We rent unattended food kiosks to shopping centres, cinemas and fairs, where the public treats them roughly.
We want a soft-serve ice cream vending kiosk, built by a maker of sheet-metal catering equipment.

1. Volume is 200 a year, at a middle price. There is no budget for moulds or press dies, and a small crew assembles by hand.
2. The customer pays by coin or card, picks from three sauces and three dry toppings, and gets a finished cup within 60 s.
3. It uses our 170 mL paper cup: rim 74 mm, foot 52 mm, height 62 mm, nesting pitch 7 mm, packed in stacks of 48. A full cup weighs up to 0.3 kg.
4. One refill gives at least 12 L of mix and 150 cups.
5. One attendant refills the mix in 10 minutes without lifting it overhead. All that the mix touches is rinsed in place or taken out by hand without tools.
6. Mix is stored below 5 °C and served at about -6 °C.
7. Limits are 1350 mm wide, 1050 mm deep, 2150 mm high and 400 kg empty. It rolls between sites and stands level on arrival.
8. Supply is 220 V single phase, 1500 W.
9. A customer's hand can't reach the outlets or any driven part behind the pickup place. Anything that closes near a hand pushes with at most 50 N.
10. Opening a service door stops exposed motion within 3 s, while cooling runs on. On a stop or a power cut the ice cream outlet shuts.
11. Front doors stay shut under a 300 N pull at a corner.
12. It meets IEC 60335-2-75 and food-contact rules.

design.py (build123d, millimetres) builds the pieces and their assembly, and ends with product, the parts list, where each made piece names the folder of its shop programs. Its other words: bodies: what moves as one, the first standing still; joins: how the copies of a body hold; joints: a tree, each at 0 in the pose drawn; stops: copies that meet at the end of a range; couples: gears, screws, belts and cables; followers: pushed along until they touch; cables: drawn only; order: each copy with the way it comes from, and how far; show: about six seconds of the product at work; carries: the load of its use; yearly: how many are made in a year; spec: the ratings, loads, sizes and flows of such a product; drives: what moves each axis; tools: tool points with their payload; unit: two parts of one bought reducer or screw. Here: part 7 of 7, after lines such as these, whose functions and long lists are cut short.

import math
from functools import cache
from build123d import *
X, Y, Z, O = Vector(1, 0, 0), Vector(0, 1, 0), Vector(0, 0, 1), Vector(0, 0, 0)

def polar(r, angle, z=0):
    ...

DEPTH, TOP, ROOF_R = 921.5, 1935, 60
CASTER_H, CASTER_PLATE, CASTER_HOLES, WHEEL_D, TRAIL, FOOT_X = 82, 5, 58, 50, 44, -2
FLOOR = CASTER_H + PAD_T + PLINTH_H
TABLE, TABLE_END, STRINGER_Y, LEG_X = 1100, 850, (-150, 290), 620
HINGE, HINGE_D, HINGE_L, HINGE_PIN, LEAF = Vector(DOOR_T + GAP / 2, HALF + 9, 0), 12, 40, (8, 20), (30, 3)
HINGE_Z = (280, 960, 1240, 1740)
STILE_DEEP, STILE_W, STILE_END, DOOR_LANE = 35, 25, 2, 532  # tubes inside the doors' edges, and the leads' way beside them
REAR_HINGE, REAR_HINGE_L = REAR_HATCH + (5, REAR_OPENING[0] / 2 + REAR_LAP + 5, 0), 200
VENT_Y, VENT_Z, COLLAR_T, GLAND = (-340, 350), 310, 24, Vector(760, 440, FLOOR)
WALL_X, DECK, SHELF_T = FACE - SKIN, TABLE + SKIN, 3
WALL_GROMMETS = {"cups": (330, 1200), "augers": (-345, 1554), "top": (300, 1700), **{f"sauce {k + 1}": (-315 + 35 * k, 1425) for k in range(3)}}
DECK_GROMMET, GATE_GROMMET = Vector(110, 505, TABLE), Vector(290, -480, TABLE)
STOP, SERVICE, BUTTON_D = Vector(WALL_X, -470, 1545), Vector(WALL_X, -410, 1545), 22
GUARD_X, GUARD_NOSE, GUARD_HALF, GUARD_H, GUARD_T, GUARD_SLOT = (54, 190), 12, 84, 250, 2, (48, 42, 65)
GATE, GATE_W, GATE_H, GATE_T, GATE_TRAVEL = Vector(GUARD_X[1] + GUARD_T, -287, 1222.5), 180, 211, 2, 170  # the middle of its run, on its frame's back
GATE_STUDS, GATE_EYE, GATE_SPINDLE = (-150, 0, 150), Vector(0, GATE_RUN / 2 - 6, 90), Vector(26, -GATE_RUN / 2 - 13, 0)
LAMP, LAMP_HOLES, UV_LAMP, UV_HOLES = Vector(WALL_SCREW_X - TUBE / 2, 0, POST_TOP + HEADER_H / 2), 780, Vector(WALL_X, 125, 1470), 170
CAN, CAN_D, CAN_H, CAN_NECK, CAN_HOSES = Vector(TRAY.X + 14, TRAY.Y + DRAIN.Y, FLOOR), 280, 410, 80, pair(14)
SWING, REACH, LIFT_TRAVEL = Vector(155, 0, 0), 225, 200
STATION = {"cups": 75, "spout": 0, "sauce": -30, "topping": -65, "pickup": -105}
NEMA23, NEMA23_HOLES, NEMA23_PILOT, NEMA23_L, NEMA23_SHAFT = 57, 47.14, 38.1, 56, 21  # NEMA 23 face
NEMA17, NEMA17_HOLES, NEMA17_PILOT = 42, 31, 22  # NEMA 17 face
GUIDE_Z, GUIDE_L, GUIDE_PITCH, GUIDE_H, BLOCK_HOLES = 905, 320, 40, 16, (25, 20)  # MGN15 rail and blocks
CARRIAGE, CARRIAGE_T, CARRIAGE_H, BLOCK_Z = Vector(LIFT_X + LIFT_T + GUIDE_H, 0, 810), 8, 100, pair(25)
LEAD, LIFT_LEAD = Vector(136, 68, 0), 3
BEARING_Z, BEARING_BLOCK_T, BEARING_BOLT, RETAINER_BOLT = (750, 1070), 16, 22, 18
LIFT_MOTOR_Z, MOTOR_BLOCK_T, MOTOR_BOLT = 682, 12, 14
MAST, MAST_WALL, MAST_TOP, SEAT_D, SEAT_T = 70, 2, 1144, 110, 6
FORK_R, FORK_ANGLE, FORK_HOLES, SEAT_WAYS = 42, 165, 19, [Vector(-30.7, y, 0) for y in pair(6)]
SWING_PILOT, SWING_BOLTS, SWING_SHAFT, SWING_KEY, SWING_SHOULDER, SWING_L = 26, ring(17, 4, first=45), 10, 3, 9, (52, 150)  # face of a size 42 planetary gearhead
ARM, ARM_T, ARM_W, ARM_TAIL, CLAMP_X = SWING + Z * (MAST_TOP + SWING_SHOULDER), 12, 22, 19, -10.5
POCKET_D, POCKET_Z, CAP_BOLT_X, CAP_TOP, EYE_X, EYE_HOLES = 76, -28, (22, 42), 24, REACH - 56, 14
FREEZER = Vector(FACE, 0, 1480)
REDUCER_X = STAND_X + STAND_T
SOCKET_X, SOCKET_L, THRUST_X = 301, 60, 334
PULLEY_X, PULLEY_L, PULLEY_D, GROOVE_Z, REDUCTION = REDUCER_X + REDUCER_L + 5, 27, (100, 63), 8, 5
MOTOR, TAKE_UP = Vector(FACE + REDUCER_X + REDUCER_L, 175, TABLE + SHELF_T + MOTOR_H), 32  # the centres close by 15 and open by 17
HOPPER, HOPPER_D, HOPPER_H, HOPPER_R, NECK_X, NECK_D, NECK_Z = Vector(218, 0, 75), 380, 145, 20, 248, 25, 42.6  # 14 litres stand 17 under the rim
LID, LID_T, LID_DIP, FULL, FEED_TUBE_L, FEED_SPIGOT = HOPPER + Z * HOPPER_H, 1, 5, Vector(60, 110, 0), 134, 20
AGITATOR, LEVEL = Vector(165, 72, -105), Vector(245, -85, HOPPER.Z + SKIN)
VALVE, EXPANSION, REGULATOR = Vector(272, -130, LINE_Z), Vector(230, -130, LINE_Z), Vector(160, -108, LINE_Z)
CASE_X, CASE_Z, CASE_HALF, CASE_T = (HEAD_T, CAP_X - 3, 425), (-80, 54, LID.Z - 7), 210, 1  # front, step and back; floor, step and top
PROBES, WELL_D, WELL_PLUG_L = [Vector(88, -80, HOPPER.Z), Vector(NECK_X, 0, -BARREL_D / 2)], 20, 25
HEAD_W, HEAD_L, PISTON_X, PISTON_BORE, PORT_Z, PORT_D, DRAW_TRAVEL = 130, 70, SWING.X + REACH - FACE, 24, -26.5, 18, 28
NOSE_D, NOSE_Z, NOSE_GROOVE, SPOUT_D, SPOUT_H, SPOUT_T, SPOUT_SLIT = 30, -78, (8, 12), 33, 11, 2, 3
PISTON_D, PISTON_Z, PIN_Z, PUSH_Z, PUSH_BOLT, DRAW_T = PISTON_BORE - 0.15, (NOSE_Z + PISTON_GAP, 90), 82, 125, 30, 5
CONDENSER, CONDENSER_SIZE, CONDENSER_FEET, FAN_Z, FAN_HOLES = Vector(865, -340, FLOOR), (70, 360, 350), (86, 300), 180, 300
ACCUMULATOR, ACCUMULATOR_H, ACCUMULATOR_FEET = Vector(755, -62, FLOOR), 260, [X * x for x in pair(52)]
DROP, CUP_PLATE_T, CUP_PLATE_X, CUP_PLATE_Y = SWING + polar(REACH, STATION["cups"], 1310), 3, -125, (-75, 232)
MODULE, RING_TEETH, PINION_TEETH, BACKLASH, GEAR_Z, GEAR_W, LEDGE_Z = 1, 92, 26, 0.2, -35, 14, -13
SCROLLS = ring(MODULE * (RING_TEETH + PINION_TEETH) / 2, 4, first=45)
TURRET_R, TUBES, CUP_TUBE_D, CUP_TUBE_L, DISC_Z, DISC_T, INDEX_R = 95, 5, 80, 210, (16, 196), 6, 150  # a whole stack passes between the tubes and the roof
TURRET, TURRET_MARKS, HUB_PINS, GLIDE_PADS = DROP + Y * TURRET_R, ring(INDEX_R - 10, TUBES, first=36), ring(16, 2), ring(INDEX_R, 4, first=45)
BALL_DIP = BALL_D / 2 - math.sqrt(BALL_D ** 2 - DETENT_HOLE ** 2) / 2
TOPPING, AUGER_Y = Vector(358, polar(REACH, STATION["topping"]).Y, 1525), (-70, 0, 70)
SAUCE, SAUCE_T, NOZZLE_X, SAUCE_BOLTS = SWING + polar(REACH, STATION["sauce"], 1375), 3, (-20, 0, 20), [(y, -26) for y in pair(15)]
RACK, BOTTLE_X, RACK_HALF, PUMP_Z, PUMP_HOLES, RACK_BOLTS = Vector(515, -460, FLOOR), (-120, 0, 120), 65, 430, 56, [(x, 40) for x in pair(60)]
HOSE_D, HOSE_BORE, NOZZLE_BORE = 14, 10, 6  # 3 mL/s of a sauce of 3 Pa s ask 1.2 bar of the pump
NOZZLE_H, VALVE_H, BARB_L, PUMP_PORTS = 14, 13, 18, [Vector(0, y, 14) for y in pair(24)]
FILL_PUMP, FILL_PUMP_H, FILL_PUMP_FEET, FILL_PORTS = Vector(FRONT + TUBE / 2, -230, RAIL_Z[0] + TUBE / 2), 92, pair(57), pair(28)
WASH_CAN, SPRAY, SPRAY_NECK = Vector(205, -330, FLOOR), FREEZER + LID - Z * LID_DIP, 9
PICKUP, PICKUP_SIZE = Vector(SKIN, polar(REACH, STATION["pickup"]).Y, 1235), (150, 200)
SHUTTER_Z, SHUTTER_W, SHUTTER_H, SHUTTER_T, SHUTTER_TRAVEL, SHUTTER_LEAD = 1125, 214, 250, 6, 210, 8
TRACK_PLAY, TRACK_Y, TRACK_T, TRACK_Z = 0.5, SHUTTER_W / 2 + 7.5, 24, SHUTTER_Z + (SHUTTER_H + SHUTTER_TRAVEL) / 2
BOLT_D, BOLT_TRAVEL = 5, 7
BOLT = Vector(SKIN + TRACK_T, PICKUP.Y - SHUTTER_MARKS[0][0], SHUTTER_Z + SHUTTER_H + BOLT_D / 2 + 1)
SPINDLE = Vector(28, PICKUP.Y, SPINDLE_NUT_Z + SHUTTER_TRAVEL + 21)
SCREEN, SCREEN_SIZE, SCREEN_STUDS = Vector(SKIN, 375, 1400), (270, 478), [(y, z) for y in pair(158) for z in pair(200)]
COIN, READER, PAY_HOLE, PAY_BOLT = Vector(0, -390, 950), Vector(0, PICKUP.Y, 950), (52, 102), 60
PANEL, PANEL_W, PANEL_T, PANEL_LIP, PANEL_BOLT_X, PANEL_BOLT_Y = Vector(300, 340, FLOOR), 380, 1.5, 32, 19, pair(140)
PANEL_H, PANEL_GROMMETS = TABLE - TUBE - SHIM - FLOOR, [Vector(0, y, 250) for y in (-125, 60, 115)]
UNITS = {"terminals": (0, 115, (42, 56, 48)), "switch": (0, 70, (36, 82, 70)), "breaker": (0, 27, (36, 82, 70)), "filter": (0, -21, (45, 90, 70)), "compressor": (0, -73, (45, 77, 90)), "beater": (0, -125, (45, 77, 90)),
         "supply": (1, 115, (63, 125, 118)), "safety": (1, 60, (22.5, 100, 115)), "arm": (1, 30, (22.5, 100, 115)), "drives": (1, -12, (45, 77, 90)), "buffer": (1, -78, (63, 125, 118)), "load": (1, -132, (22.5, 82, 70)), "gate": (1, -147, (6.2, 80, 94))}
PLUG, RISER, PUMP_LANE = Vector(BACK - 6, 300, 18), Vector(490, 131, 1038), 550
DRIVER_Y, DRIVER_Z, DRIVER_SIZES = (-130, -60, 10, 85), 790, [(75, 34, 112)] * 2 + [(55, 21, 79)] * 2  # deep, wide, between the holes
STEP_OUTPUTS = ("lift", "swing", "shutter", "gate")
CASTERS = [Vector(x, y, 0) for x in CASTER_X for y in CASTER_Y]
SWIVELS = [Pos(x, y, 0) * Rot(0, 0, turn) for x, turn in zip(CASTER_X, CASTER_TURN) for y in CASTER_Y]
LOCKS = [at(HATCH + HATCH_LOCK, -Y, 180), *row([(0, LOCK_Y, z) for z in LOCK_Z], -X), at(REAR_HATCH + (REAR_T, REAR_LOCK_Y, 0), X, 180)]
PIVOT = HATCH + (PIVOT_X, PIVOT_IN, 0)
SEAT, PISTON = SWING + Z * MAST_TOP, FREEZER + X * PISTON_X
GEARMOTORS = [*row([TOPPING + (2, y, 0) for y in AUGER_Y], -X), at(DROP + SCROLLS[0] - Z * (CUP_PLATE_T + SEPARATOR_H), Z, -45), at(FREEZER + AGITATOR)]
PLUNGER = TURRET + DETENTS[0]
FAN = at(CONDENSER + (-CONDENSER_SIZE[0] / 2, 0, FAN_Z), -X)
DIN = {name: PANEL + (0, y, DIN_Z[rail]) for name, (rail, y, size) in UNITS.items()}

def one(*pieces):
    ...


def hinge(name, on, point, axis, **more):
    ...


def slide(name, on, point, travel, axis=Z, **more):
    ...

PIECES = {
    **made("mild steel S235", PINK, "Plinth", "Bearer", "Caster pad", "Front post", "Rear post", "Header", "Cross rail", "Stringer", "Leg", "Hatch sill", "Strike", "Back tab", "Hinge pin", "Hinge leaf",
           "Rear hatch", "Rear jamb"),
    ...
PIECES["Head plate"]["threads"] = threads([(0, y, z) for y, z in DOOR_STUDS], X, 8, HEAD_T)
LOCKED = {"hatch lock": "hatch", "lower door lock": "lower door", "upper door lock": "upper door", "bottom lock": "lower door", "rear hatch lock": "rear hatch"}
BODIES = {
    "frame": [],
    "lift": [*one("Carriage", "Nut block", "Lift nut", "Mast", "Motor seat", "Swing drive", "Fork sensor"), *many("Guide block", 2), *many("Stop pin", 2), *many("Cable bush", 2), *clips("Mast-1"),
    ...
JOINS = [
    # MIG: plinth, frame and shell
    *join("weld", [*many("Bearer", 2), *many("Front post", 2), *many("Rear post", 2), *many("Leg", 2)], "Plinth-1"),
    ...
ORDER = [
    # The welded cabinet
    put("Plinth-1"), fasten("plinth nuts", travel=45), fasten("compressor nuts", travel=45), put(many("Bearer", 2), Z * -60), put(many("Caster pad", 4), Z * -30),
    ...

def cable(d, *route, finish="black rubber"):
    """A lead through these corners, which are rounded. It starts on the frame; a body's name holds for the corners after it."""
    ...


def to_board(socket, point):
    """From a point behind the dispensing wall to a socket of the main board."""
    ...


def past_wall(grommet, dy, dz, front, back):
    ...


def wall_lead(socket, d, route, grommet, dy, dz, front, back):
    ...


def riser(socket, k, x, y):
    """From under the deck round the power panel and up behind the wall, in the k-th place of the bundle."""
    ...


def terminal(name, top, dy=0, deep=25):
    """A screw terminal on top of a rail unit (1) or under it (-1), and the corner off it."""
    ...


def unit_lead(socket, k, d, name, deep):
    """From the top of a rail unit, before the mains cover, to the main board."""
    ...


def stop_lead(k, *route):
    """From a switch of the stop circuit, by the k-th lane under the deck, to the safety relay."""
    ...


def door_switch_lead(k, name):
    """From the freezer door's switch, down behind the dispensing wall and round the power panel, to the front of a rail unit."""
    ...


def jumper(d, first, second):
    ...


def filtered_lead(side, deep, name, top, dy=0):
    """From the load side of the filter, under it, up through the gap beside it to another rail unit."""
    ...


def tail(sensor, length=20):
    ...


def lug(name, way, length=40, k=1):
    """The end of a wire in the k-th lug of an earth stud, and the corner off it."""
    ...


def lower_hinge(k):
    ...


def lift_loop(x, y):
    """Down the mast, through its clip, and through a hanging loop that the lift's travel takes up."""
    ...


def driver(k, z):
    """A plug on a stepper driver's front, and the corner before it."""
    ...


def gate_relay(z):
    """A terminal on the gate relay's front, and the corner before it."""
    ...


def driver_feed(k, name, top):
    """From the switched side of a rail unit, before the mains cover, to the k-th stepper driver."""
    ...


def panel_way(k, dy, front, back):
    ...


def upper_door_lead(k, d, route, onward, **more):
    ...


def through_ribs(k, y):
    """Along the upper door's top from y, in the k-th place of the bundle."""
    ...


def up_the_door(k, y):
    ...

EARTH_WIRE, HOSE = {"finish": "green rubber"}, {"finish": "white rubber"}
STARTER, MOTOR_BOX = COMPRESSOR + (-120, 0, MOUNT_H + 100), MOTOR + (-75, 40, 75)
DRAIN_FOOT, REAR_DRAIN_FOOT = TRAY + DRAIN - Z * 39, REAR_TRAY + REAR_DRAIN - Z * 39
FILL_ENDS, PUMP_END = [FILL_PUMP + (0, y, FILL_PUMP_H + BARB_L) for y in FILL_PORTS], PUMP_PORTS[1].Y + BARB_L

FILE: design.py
SEPARATOR_MOTOR, AGITATOR_MOTOR = GEARMOTORS[3].position + (16.5, 0, -48), GEARMOTORS[4].position + (-16.5, 0, -48)

# Rails
#   220 V, 6.8 A: plug, cord through its gland, terminals, main switch, ground-fault breaker C10, filter; then the cooling and beater contactors and the supply, all under the mains cover.
#   24 V, 10 A: from the supply through the buffer module to both safety relays, the drives contactor and the main board, which fuses its outputs (8 A), touch computer and payment (2.5 A) and sensors (0.5 A).
#   Drives' 24 V, 4 A: through the drives contactor to the shutter's and the gate's driver, and on through the arm's safety relay to the lift's and the swing's.
#   Guarded 24 V: through the first safety relay's delayed contact to the board's outputs for all that moves, the agitator too. Only the enclosed fill pump runs with a door open.
#   5 V, 0.5 A: made on the main board.
#   The filter and the three contactors are fed on top, and their loads leave under them.
# Loads and inputs
#   Compressor 580 W and guarded fan 40 W: cooling contactor, 3 x 1.5 mm2; they run on with a door open, to keep the mix cold. The board rests them while the beater's motor takes over 550 W from the mains.
#   Beater motor 550 W: beater contactor, 3 x 1.5 mm2. The current relay tells the board how firm the ice cream is, and drops the contactor at 36 N m.
#   The freezer door's switch lies in that coil's lead, behind the current relay. Neither the service key nor the board can bridge it: with the door off, the beater is dead.
#   Lift stepper 2.8 A: a driver of 4.2 A. Swing motor 2 A: a closed-loop driver of 3 A, with a second cable of 8 x 0.14 mm2 for encoder and brake.
#   Shutter and gate steppers: a driver each, set to 0.3 and 0.5 A. Each motor has 4 x 0.5 mm2. The board gives each driver +5 V for its inputs' common anode, and sinks step and direction.
#   Push rod 0.8 A: the board's bridge. Fill pump 1.25 A, sauce pumps, augers, separator, turret, agitator, shutter bolt, diverter valve, lamps and two contactor coils: a low-side switch each, 2 x 0.34 mm2.
#   Home, cup, stack, turn, index, low and full mix level, shutter and gate sensors, the two pressure switches in series, float switch, mains-fail contact, beater load and two thermistors: an input each, 3 x 0.14 mm2.
#   Coin acceptor and card reader: MDB. Touch computer: RS-232 with its 24 V in one sheath.
#   At the board each pin-out has a plug of its own kind, so a guarded load cannot be plugged into the steady 24 V, nor a probe or step lead into a supply.
#   The stop button and the sensors of doors, hatches and backs open the first safety relay. It drops the drives contactor at once and the guarded outputs after 2.5 s,
#   in which the board shuts the draw valve; when the mains fail, it shuts the valve on the buffer module's charge. The service key, while held, bridges these cabinet sensors only.
#   The shutter's third sensor opens the arm's safety relay: with the shutter up, the lift stands on its self-locking screw and the swing on its brake.
#   The +5 V for the gate's steps runs through that relay too, so its motor then only holds. The gate's sensor switches the gate relay, whose contact lies in the lead of the shutter's bolt.
CABLES = [
    # Mains
    cable(8, PLUG, PLUG + Y * 40, (GLAND.X, GLAND.Y, 8), (GLAND.X, GLAND.Y, FLOOR + PANEL_GROMMETS[2].Z), *panel_way(2, -3, PANEL.X - 28, 500)[::-1], DIN["terminals"] + (-28, -3, -28)),
    jumper(5, terminal("terminals", 1), terminal("switch", 1)), jumper(5, terminal("switch", -1), terminal("breaker", -1)),
    jumper(5, terminal("breaker", 1), terminal("filter", 1)), filtered_lead(-1, 45, "compressor", 1, -14),
    jumper(5, terminal("compressor", 1, -10), terminal("load", -1, 6)), jumper(5, terminal("load", -1, -6), terminal("beater", 1, 5)), filtered_lead(1, 35, "supply", -1),
    cable(8, DIN["compressor"] + (-45, -14, -38.5), DIN["compressor"] + (-45, -14, -70), *panel_way(0, 4.3, PANEL.X - 45, 540), (540, STARTER.Y + 20, STARTER.Z), STARTER + Y * 20),
    cable(6, STARTER - Y * 20, STARTER + (-40, -20, 0), (STARTER.X - 40, CONDENSER.Y, FLOOR + FAN_Z), FAN.position - X * 94),
    cable(8, DIN["beater"] + (-45, -4.3, -38.5), *panel_way(0, -4.3, PANEL.X - 45, 420), (420, 326, 380), (LEG_X, 326, 380), (LEG_X, 326, MOTOR_BOX.Z), (MOTOR_BOX.X, 326, MOTOR_BOX.Z), MOTOR_BOX),
    # Earth
    cable(3, *terminal("terminals", -1, 15)[:1], DIN["terminals"] + (-25, 15, -45), *lug("panel", Z, 30)[::-1], **EARTH_WIRE),
    cable(3, *lug("bond", -Z), *lug("frame", X, 30)[::-1], **EARTH_WIRE),
    cable(3, "lower door", *lug("lower door", Y), *lower_hinge(1), (200, 515, 900), (200, 515, 300), *lug("bond", Y, k=2)[:1], **EARTH_WIRE),
    upper_door_lead(0, 3, lug("upper door", Y), lambda x, y: [(x, y, 960), (210, 522, 920), (210, 522, 300), *lug("bond", Y, k=3)[:1]], **EARTH_WIRE),
    cable(3, "hatch", *lug("hatch", -X), *[(x, PIVOT.Y, z) for x, z in ((730, 620), (790, 620), (790, 560))], "frame", (740, -500, 450), (780, -540, 300), (780, -540, 140), (140, -540, 140), (95, -450, 140), (95, 300, 140), *lug("frame", -Y)[::-1], **EARTH_WIRE),
    *[cable(3, *lug(name, way), *corners, *lug("rear frame", polar(1, 90 * k), 20, k + 1)[::-1], **EARTH_WIRE) for k, (name, way, corners) in enumerate((
        ("lower back", -Z, [(800, 480, 640), (730, 500, 300)]), ("upper back", Z, [(800, 500, 1200), (700, 525, 900)]),
        ("wall", Z, [(520, 480, 1200), (520, 490, 900), (675, 500, 300)]), ("deck", X, [(480, 500, 1000), (700, 475, 300)])))],
    cable(3, "rear hatch", *lug("rear hatch", Y, 30), "frame", (860, 235, 1720), (870, 290, 1800), (890, 470, 1600), *lug("upper back", -Y, 30, 2)[::-1], **EARTH_WIRE),
    # 24 V and the stop circuit
    jumper(5, terminal("supply", 1, 15, 45), terminal("buffer", 1, -15, 45)), unit_lead("supply", 0, 6, "buffer", 85), unit_lead("mains", 19, 3, "buffer", 97),
    jumper(5, terminal("buffer", 1, 15), terminal("safety", 1, 5)), jumper(5, terminal("safety", 1, -5), terminal("drives", 1, 15)), jumper(5, terminal("drives", -1), terminal("arm", -1)),
    *[driver_feed(k, "arm", 1) for k in (0, 1)], *[driver_feed(k, "drives", -1) for k in (2, 3)],
    cable(3, *[PANEL + (x, y, DRIVER_Z + 20) for x, y in ((-DRIVER_SIZES[3][0], DRIVER_Y[3]), (-105, DRIVER_Y[3]), (-105, 45))], *terminal("arm", 1, -5, 80)[::-1]),
    unit_lead("interlock", 1, 4, "safety", 86), unit_lead("safe", 2, 4, "safety", 95),
    door_switch_lead(0, "load"), door_switch_lead(1, "beater"),
    *[cable(3, *[DIN[name] + (v, y, 0) for v in (-UNITS[name][2][2], x)], *riser(socket, k, PANEL.X + x, DIN[name].Y + y))
      for name, socket, k, x, y in (("compressor", "cooling", 3, -135, 0), ("load", "beater", 4, -140, 5), ("load", "load", 20, -140, -5))],
    *[cable(4, *driver(k, 26), *riser(socket, 5 + k, driver(k, 26)[1].X, PANEL.Y + DRIVER_Y[k])) for k, socket in enumerate(STEP_OUTPUTS)],
    stop_lead(0, *tail("lower door", 140)), stop_lead(1, *tail("hatch", 15), tail("hatch", 15)[1] + Y * 110), stop_lead(2, *tail("upper door", 340), *past_wall("augers", 0, -5, 380, 500), (500, -440, 1400)),
    stop_lead(3, *tail("lower back")), stop_lead(4, *tail("upper back", 40)), *[stop_lead(5 + k, p + X * 45, p + X * 85) for k, p in enumerate((STOP, SERVICE))],
    stop_lead(7, *tail("rear hatch")),
    cable(3, CAN + (0, -22, CAN_H + 4), CAN + (0, -22, CAN_H + 100), (CAN.X + 20, CAN.Y - 40, 900), *riser("waste", 18, CAN.X + 20, CAN.Y - 40)),
    # Arm
    cable(5, LEAD + (NEMA23 / 2, 0, LIFT_MOTOR_Z - 45), (195, LEAD.Y, LIFT_MOTOR_Z - 45), (195, LEAD.Y, 905), *driver(0, -15)[::-1]),
    *[cable(5, "lift", SEAT + (0, y, -SWING_L[1]), *lift_loop(SWING.X, y), (SWING.X + 85, y, 915 + y), (187, 100, 915 + y), *driver(1, y - 5)[::-1]) for y in (0, 10)],

    cable(3, *tail("lift", 14), (116, 104, 708), *riser("lift home", 9, 116, 104)),
    cable(2.5, "lift", SEAT + polar(FORK_R - 6.5, FORK_ANGLE, SEAT_T + 12), *[SEAT + SEAT_WAYS[1] + Z * z for z in (SEAT_T + 3, -100)], *lift_loop(SWING.X - 25, 6), *riser("swing home", 10, SWING.X + 60, 6)),
    cable(2.5, "swing", *[ARM + p for p in ((EYE_X - 15, 0, -5.5), (135, 0, -5.5), (112, -15, -5.5), (90, -15, 15), (70, -8.5, 15), (5, -8.5, 15))],
          "lift", *[ARM + SEAT_WAYS[0] + Z * z for z in (18, -110)], *lift_loop(SWING.X - 25, -6), *riser("cup", 11, SWING.X + 60, -6)),
    # Gate
    cable(5, *[GATE + GATE_SPINDLE + (x, -25, 0) for x in (NEMA17 / 2, 65)], *[GATE_GROMMET + (0, -4, z) for z in (40, -140)], (250, GATE_GROMMET.Y - 4, 960), (250, 100, 960), (160, 180, 960),
          (160, PANEL.Y + DRIVER_Y[3], 930), driver(3, 10)[0]),
    cable(3, *tail("closed"), tail("closed")[1] + Z * 50, (tail("closed")[1].X, GATE_GROMMET.Y + 4, DECK + GUARD_H + 11), GATE_GROMMET + (0, 4, GUARD_H + 12), *[(x, y, 945) for x, y in ((GATE_GROMMET.X, GATE_GROMMET.Y + 4), (262, GATE_GROMMET.Y + 4), (262, 100))], *gate_relay(16)[::-1]),
    *[cable(3, *gate_relay(z), *riser(socket, k, gate_relay(z)[1].X, DIN["gate"].Y)) for z, socket, k in ((-6, "closed", 17), (6, "bolt", 15))],
    # Cup station
    wall_lead("separator", 4, [SEPARATOR_MOTOR, SEPARATOR_MOTOR + X * 25], "cups", -4, -3, 390, 474),
    wall_lead("turret", 4, [TURRET + (x, 0, -51) for x in (16.5, 40)], "cups", 4, -3, 390, 478),
    *[wall_lead(socket, 3, tail(sensor), "cups", 4 * k - 4, 3, 395, 470) for k, (socket, sensor) in enumerate((("turn", "turn"), ("stack", "stack"), ("index", "turret")))],
    # Freezer and lamps
    wall_lead("push rod", 4, [PISTON + (31, y, PUSH_Z + z) for y, z in ((15, 40), (46, 40), (46, -30), (120, -30))], "top", -4, -2, PISTON.X + 20, 476),
    wall_lead("uv", 3, [UV_LAMP + (-20, 0, z) for z in (UV_HOLES / 2 - 10, 150)], "top", 3, -3, WALL_X - 20, 481),
    wall_lead("light", 3, [LAMP + (x, LAMP_HOLES / 2 - 15, 0) for x in (-12, -30)] + [(WALL_X - 30, 400, z) for z in (1820, 1704)], "top", 0, 4, WALL_X - 30, 485),
    cable(4, AGITATOR_MOTOR, *to_board("agitator", (490, AGITATOR.Y, AGITATOR_MOTOR.Z))),
    cable(4, *[FREEZER + VALVE - Z * z for z in (51, 80)], *to_board("diverter", (500, VALVE.Y, FREEZER.Z + VALVE.Z - 80))),
    cable(3, FREEZER + LEVEL - Z * 18, FREEZER + (LEVEL.X, LEVEL.Y, -100), *to_board("level", (482, LEVEL.Y, FREEZER.Z - 100))),
    *[cable(3, FREEZER + p - Z * 6, FREEZER + (p.X, p.Y, z), *to_board(socket, (x, p.Y, FREEZER.Z + z))) for p, socket, x, z in zip(PROBES, ("hopper", "barrel"), (474, 478), (-105, -100))],
    cable(3, *[SPRAY + FULL + p for p in ((0, 0, 18), (0, 0, 90), (0, 140, 90), (0, 140, -150), (-100, 140, -150))], *to_board("full", (540, 250, 1480))),
    cable(5, FILL_PUMP + (130, 0, FILL_PUMP_H / 2), FILL_PUMP + (164, -10, FILL_PUMP_H / 2), *riser("fill", 21, FILL_PUMP.X + 164, FILL_PUMP.Y - 10)),
    # The suction hose stands in the sanitiser to wash, and in a can of mix on the floor to fill; the pump then draws air until the line is empty
    cable(HOSE_D, FILL_ENDS[0], FILL_ENDS[0] + Z * 90, (WASH_CAN.X, WASH_CAN.Y, FILL_ENDS[0].Z + 90), WASH_CAN + Z * 8, **HOSE),
    cable(HOSE_D, FILL_ENDS[1], FILL_ENDS[1] + Z * 130, *[(600, -CASE_HALF - 18, z) for z in (FILL_ENDS[1].Z + 130, SPRAY.Z + 125)], SPRAY + Z * 125, SPRAY + Z * (SPRAY_NECK + BARB_L), **HOSE),
    cable(3, *[CONDENSER + (-20, 150, z) for z in (CONDENSER_SIZE[2], 900)], (CONDENSER.X - 20, 400, FLOOR + 900), (560, 400, FLOOR + 900), *to_board("pressure", (560, 400, 1450))),
    cable(3, *[ACCUMULATOR + Z * (ACCUMULATOR_H + z) for z in (84, 140)], *[CONDENSER + (-20, 144, z) for z in (ACCUMULATOR_H + 140, CONDENSER_SIZE[2])]),
    # Toppings and sauces
    *[cable(3, TOPPING + (47 - 6 * k, y, 16.5), (TOPPING.X + 47 - 6 * k, TOPPING.Y + y, WALL_GROMMETS["augers"][1]), *past_wall("augers", 4 - 4 * k, 0, TOPPING.X + 47 - 6 * k, 482 + 4 * k),
            *to_board(f"auger {k + 1}", (482 + 4 * k, WALL_GROMMETS["augers"][0] + 4 - 4 * k, 1340))) for k, y in enumerate(AUGER_Y)],
    *[cable(4, *[RACK + (x, RACK_HALF + y, PUMP_Z) for y in (53, 80)], (lane, -250, 800), (lane, -250, RISER.Z), (lane, 345, RISER.Z), *to_board(f"pump {k + 1}", (lane, 345, 1450)))
      for k, x in enumerate(BOTTLE_X) for lane in [PUMP_LANE + 5 * (k - 1)]],
    *[cable(HOSE_D, *[RACK + (x, y, z) for y, z in ((0, 5), (0, 290), (RACK_HALF - 16, 355), (RACK_HALF - 16, PUMP_Z - PUMP_END))], **HOSE) for x in BOTTLE_X],
    *[cable(HOSE_D, *[RACK + (x, RACK_HALF - 16, PUMP_Z + z) for z in (PUMP_END, 150)], (515, WALL_GROMMETS[f"sauce {k}"][0], 950), *past_wall(f"sauce {k}", 0, 0, SAUCE.X + v, 515)[::-1],
            SAUCE + (v, 0, 95), SAUCE + (v, 0, NOZZLE_H + VALVE_H + BARB_L), **HOSE) for k, (x, v) in enumerate(zip(BOTTLE_X, NOZZLE_X), 1)],
    cable(20, DRAIN_FOOT, CAN + (CAN_HOSES[0], 0, CAN_H - 30), **HOSE),
    cable(20, REAR_DRAIN_FOOT, REAR_DRAIN_FOOT - Z * 120, *[CAN + (CAN_HOSES[1], 0, CAN_H + z) for z in (120, -30)], **HOSE),
    # Doors
    upper_door_lead(1, 6, [SCREEN + (20, 120, SCREEN_SIZE[1] / 2 + z) for z in (12, 60)] + [(17, DOOR_LANE, 1699)], lambda x, y: riser("serial", 12, x, y)),
    upper_door_lead(2, 5, [SPINDLE + Z * 40, *through_ribs(2, SPINDLE.Y)], lambda x, y: [(x, y, 940), *driver(2, 10)[::-1]]),
    *[upper_door_lead(3 + k, 3, [*tail(name, 16 - 4 * k), *up_the_door(3 + k, -125)], lambda x, y: riser(name, 13 + k, x, y)) for k, name in enumerate(("shut", "open"))],
    upper_door_lead(5, 3, [BOLT + (30, y, 0) for y in (-9.5, -25)] + up_the_door(5, -335), lambda x, y: [(x, y, 880), *gate_relay(-16)[::-1]]),
    upper_door_lead(6, 3, [*tail("guard", 16), (62, -335, 1250), *up_the_door(6, -335)], lambda x, y: [(x, y, 880), *terminal("arm", 1, deep=90)[::-1]]),
    cable(5, "lower door", COIN + (20, 25, 30), READER + (20, -25, 30)),
    cable(5, "lower door", READER + (20, 25, 30), READER + (20, 90, 30), (20, READER.Y + 90, 460), (15, DOOR_LANE, 460), *lower_hinge(0), *riser("mdb", 16, 120, 470)),
]

product = {
    "name": "Soft-serve ice cream vending kiosk",
    "yearly": 200,
    "pieces": PIECES,
    "bodies": BODIES,
    "joins": JOINS,
    "joints": [
        slide("lift", "frame", CARRIAGE - X * GUIDE_H / 2, LIFT_TRAVEL),
        hinge("lift screw", "frame", LEAD + Z * BEARING_Z[0], Z),
        hinge("swing", "lift", SEAT, Z, range=[STATION["pickup"], STATION["cups"]]),
        slide("draw", "frame", PISTON, DRAW_TRAVEL),
        hinge("beater", "frame", FREEZER + X * THRUST_X, X),
        hinge("reducer input", "frame", FREEZER + X * (REDUCER_X + 40), X),
        hinge("beater rotor", "frame", MOTOR, X),
        hinge("agitator", "frame", FREEZER + AGITATOR, Z),
        hinge("fan", "frame", FAN.position - X * 60, X),
        hinge("separator", "frame", DROP + SCROLLS[0] + Z * GEAR_Z, Z),
        hinge("ring gear", "frame", DROP + Z * GEAR_Z, Z),
        *[hinge(f"scroll {k}", "frame", DROP + SCROLLS[k - 1] + Z * GEAR_Z, Z) for k in (2, 3, 4)],
        hinge("turret", "frame", TURRET, Z),
        slide("detent", "frame", PLUNGER + Z * DISC_Z[0], BALL_DIP, -Z),
        *[hinge(f"auger {k}", "frame", TOPPING + Y * y, X) for k, y in enumerate(AUGER_Y, 1)],
        hinge("hatch", "frame", PIVOT, Z, range=[0, 102], after={"hatch lock": 90}),
        hinge("rear hatch", "frame", REAR_HINGE, Z, range=[0, 180], after={"rear hatch lock": 90}),
        *[hinge(door, "frame", HINGE + Z * z, -Z, range=[0, 201], after={lock: 90 for lock in LOCKED if LOCKED[lock] == door}) for door, z in zip(("lower door", "upper door"), HINGE_Z[::2])],
        *[hinge(lock, LOCKED[lock], place.position, place.z_axis.direction, range=[0, 90], holds_by=[f"Lock body-{k}", f"Lock plug-{k}"]) for k, (lock, place) in enumerate(zip(LOCKED, LOCKS), 1)],
        slide("shutter", "upper door", PICKUP + X * SHUTTER_T / 2, SHUTTER_TRAVEL, after={"bolt": BOLT_TRAVEL}),
        hinge("shutter screw", "upper door", SPINDLE, Z),
        slide("bolt", "upper door", BOLT, BOLT_TRAVEL, X),
        slide("gate", "frame", GATE + (TRACK_PLAY + GATE_T / 2, -GATE_TRAVEL / 2, 0), GATE_TRAVEL, Y),
        hinge("gate screw", "frame", GATE + GATE_SPINDLE, Y),
        *[hinge(f"swivel {k}", "frame", c + Z * 67, Z) for k, c in enumerate(CASTERS, 1)],
        *[hinge(f"wheel {k}", f"swivel {k}", (s * Pos(TRAIL, 0, WHEEL_D / 2)).position, s.y_axis.direction) for k, s in enumerate(SWIVELS, 1)],
    ],
    "stops": [
        {"joint": "lift", "at": 0, "between": ["Carriage-1", "Lift buffer-1"]}, {"joint": "lift", "at": LIFT_TRAVEL, "between": ["Carriage-1", "Lift buffer-2"]},
        {"joint": "swing", "at": STATION["cups"], "between": ["Arm-1", "Stop pin-1"]}, {"joint": "swing", "at": STATION["pickup"], "between": ["Arm-1", "Stop pin-2"]},
        *[{"joint": "draw", "at": end, "between": one("Push rod", "Push rod case")} for end in (0, DRAW_TRAVEL)],
        *[{"joint": "shutter", "at": end, "between": one("Shutter", "Shutter guide")} for end in (0, SHUTTER_TRAVEL)],
        *[{"joint": "bolt", "at": end, "between": one("Shutter bolt", "Shutter solenoid")} for end in (0, BOLT_TRAVEL)],
        *[{"joint": "gate", "at": end, "between": one("Gate", "Gate guide")} for end in (0, GATE_TRAVEL)],
        {"joint": "hatch", "at": 0, "between": one("Hatch", "Hatch tape")}, {"joint": "rear hatch", "at": 0, "between": one("Rear hatch", "Upper back")},
        {"joint": "lower door", "at": 0, "between": one("Lower door", "Door buffer")}, {"joint": "upper door", "at": 0, "between": ["Upper door-1", "Door buffer-2"]},
    ],
    "couples": [
        {"follows": "lift screw", "drive": "lift", "ratio": -360 / LIFT_LEAD, "between": one("Lift screw", "Lift nut"), "unit": True},
        {"follows": "shutter screw", "drive": "shutter", "ratio": -360 / SHUTTER_LEAD, "between": one("Shutter screw", "Shutter nut"), "unit": True},
        {"follows": "gate screw", "drive": "gate", "ratio": -360 / SHUTTER_LEAD, "between": one("Gate screw", "Gate nut"), "unit": True},
        {"follows": "reducer input", "drive": "beater", "ratio": REDUCTION, "between": one("Reducer input", "Reducer output"), "unit": True},
        {"follows": "beater rotor", "drive": "reducer input", "between": one("Motor pulley", "Reducer pulley"), "belt": "Belt-1"},
        {"follows": "ring gear", "drive": "separator", "ratio": -PINION_TEETH / RING_TEETH, "between": one("Ring gear", "Scroll")},
        *[{"follows": f"scroll {k}", "drive": "ring gear", "ratio": -RING_TEETH / PINION_TEETH, "between": [f"Scroll-{k}", "Ring gear-1"]} for k in (2, 3, 4)],
    ],
    "followers": [{"joint": "detent", "between": one("Detent ball", "Turret disc"), "toward": -1}],
    "drives": [
        {"joint": "lift", "by": one("Stepper", "Stepper rotor"), "rated": 100, "peak": 200, "speed": 60},
        {"joint": "swing", "by": one("Swing drive", "Swing shaft"), "rated": 6, "peak": 8, "speed": 90, "brake": True},
        {"joint": "draw", "by": one("Push rod case", "Push rod"), "rated": 400, "peak": 500, "speed": 15},
        {"joint": "shutter", "by": one("Shutter motor", "Shutter screw"), "rated": 20, "peak": 28, "speed": 80},  # at 0.3 A the motor gives 0.07 N m, too little to pinch
        {"joint": "bolt", "by": one("Shutter solenoid", "Shutter bolt"), "rated": 2, "peak": 4, "speed": 100},
        {"joint": "gate", "by": one("Gate motor", "Gate screw"), "rated": 33, "peak": 47, "speed": 80},  # at 0.5 A
        {"joint": "beater", "by": one("Beater motor", "Beater rotor"), "rated": 27, "peak": 36, "speed": 1050},  # the peak is where the current relay trips
        {"joint": "separator", "by": ["Gearmotor-4", "Gearmotor shaft-4"], "rated": 1, "peak": 2, "speed": 360},
        {"joint": "turret", "by": one("Turret motor", "Turret shaft"), "rated": 2, "peak": 3, "speed": 18},
        *[{"joint": f"auger {k}", "by": [f"Gearmotor-{k}", f"Gearmotor shaft-{k}"], "rated": 1, "peak": 2, "speed": 360} for k in (1, 2, 3)],
        {"joint": "agitator", "by": ["Gearmotor-5", "Gearmotor shaft-5"], "rated": 1, "peak": 2, "speed": 360},
        {"joint": "fan", "by": one("Fan motor", "Fan impeller"), "rated": 0.07, "peak": 0.09, "speed": 7800},
    ],
    "tools": [{"on": "Cup pocket-1", "at": ARM + X * REACH, "payload_kg": 0.3}],
    "carries": [{"on": ["Hopper-1"], "newtons": 150}, {"on": ["Cup pocket-1"], "newtons": 3}],  # 14 litres of mix, and a full cup
    "cables": CABLES,
    "order": ORDER,
    "show": [
        {"move": dict.fromkeys(LOCKED, 90), "seconds": 0.3},
        {"move": {"upper door": 110, "lower door": 110, "hatch": 100}, "seconds": 1},
        {"move": {"swing": STATION["cups"]}, "seconds": 0.9},
        {"move": {"lift": 38}, "seconds": 0.7},
        {"move": {"separator": 360, "agitator": 360, "fan": 1440}, "seconds": 1},
        {"move": {"lift": 0}, "seconds": 0.7},
        {"move": {"swing": STATION["spout"]}, "seconds": 0.9},
        {"move": {"lift": LIFT_TRAVEL, "turret": 360 / TUBES}, "seconds": 4},
        {"move": {"draw": DRAW_TRAVEL, "beater": 1800, "lift": 160}, "seconds": 1.9},
        {"move": {"draw": 0, "beater": 3600, "lift": 60}, "seconds": 1.9},
        {"move": {"swing": STATION["sauce"]}, "seconds": 0.7},
        {"move": {"swing": STATION["topping"]}, "seconds": 0.6},
        {"move": {f"auger {k}": 360 for k in (1, 2, 3)}, "seconds": 1},
        {"move": {"lift": 0}, "seconds": 1},
        {"move": {"swing": STATION["pickup"]}, "seconds": 0.6},
        {"move": {"gate": GATE_TRAVEL}, "seconds": 2.2},
        {"move": {"bolt": BOLT_TRAVEL}, "seconds": 0.2},
        {"move": {"shutter": SHUTTER_TRAVEL}, "seconds": 2.7},
    ],
    "spec": {"size": [DEPTH, 1183, TOP], "grams": 320000, "volts": 220, "watts": 1500,
             "flows": [{"of": "milk mix", "bar": 0.5, "in": FREEZER + (NECK_X, 0, HOPPER.Z), "out": PISTON + Z * (NOSE_Z - SPOUT_T / 2), "open": {"draw": DRAW_TRAVEL}, "shut": {"draw": 0}, "bore": 8}]},
}
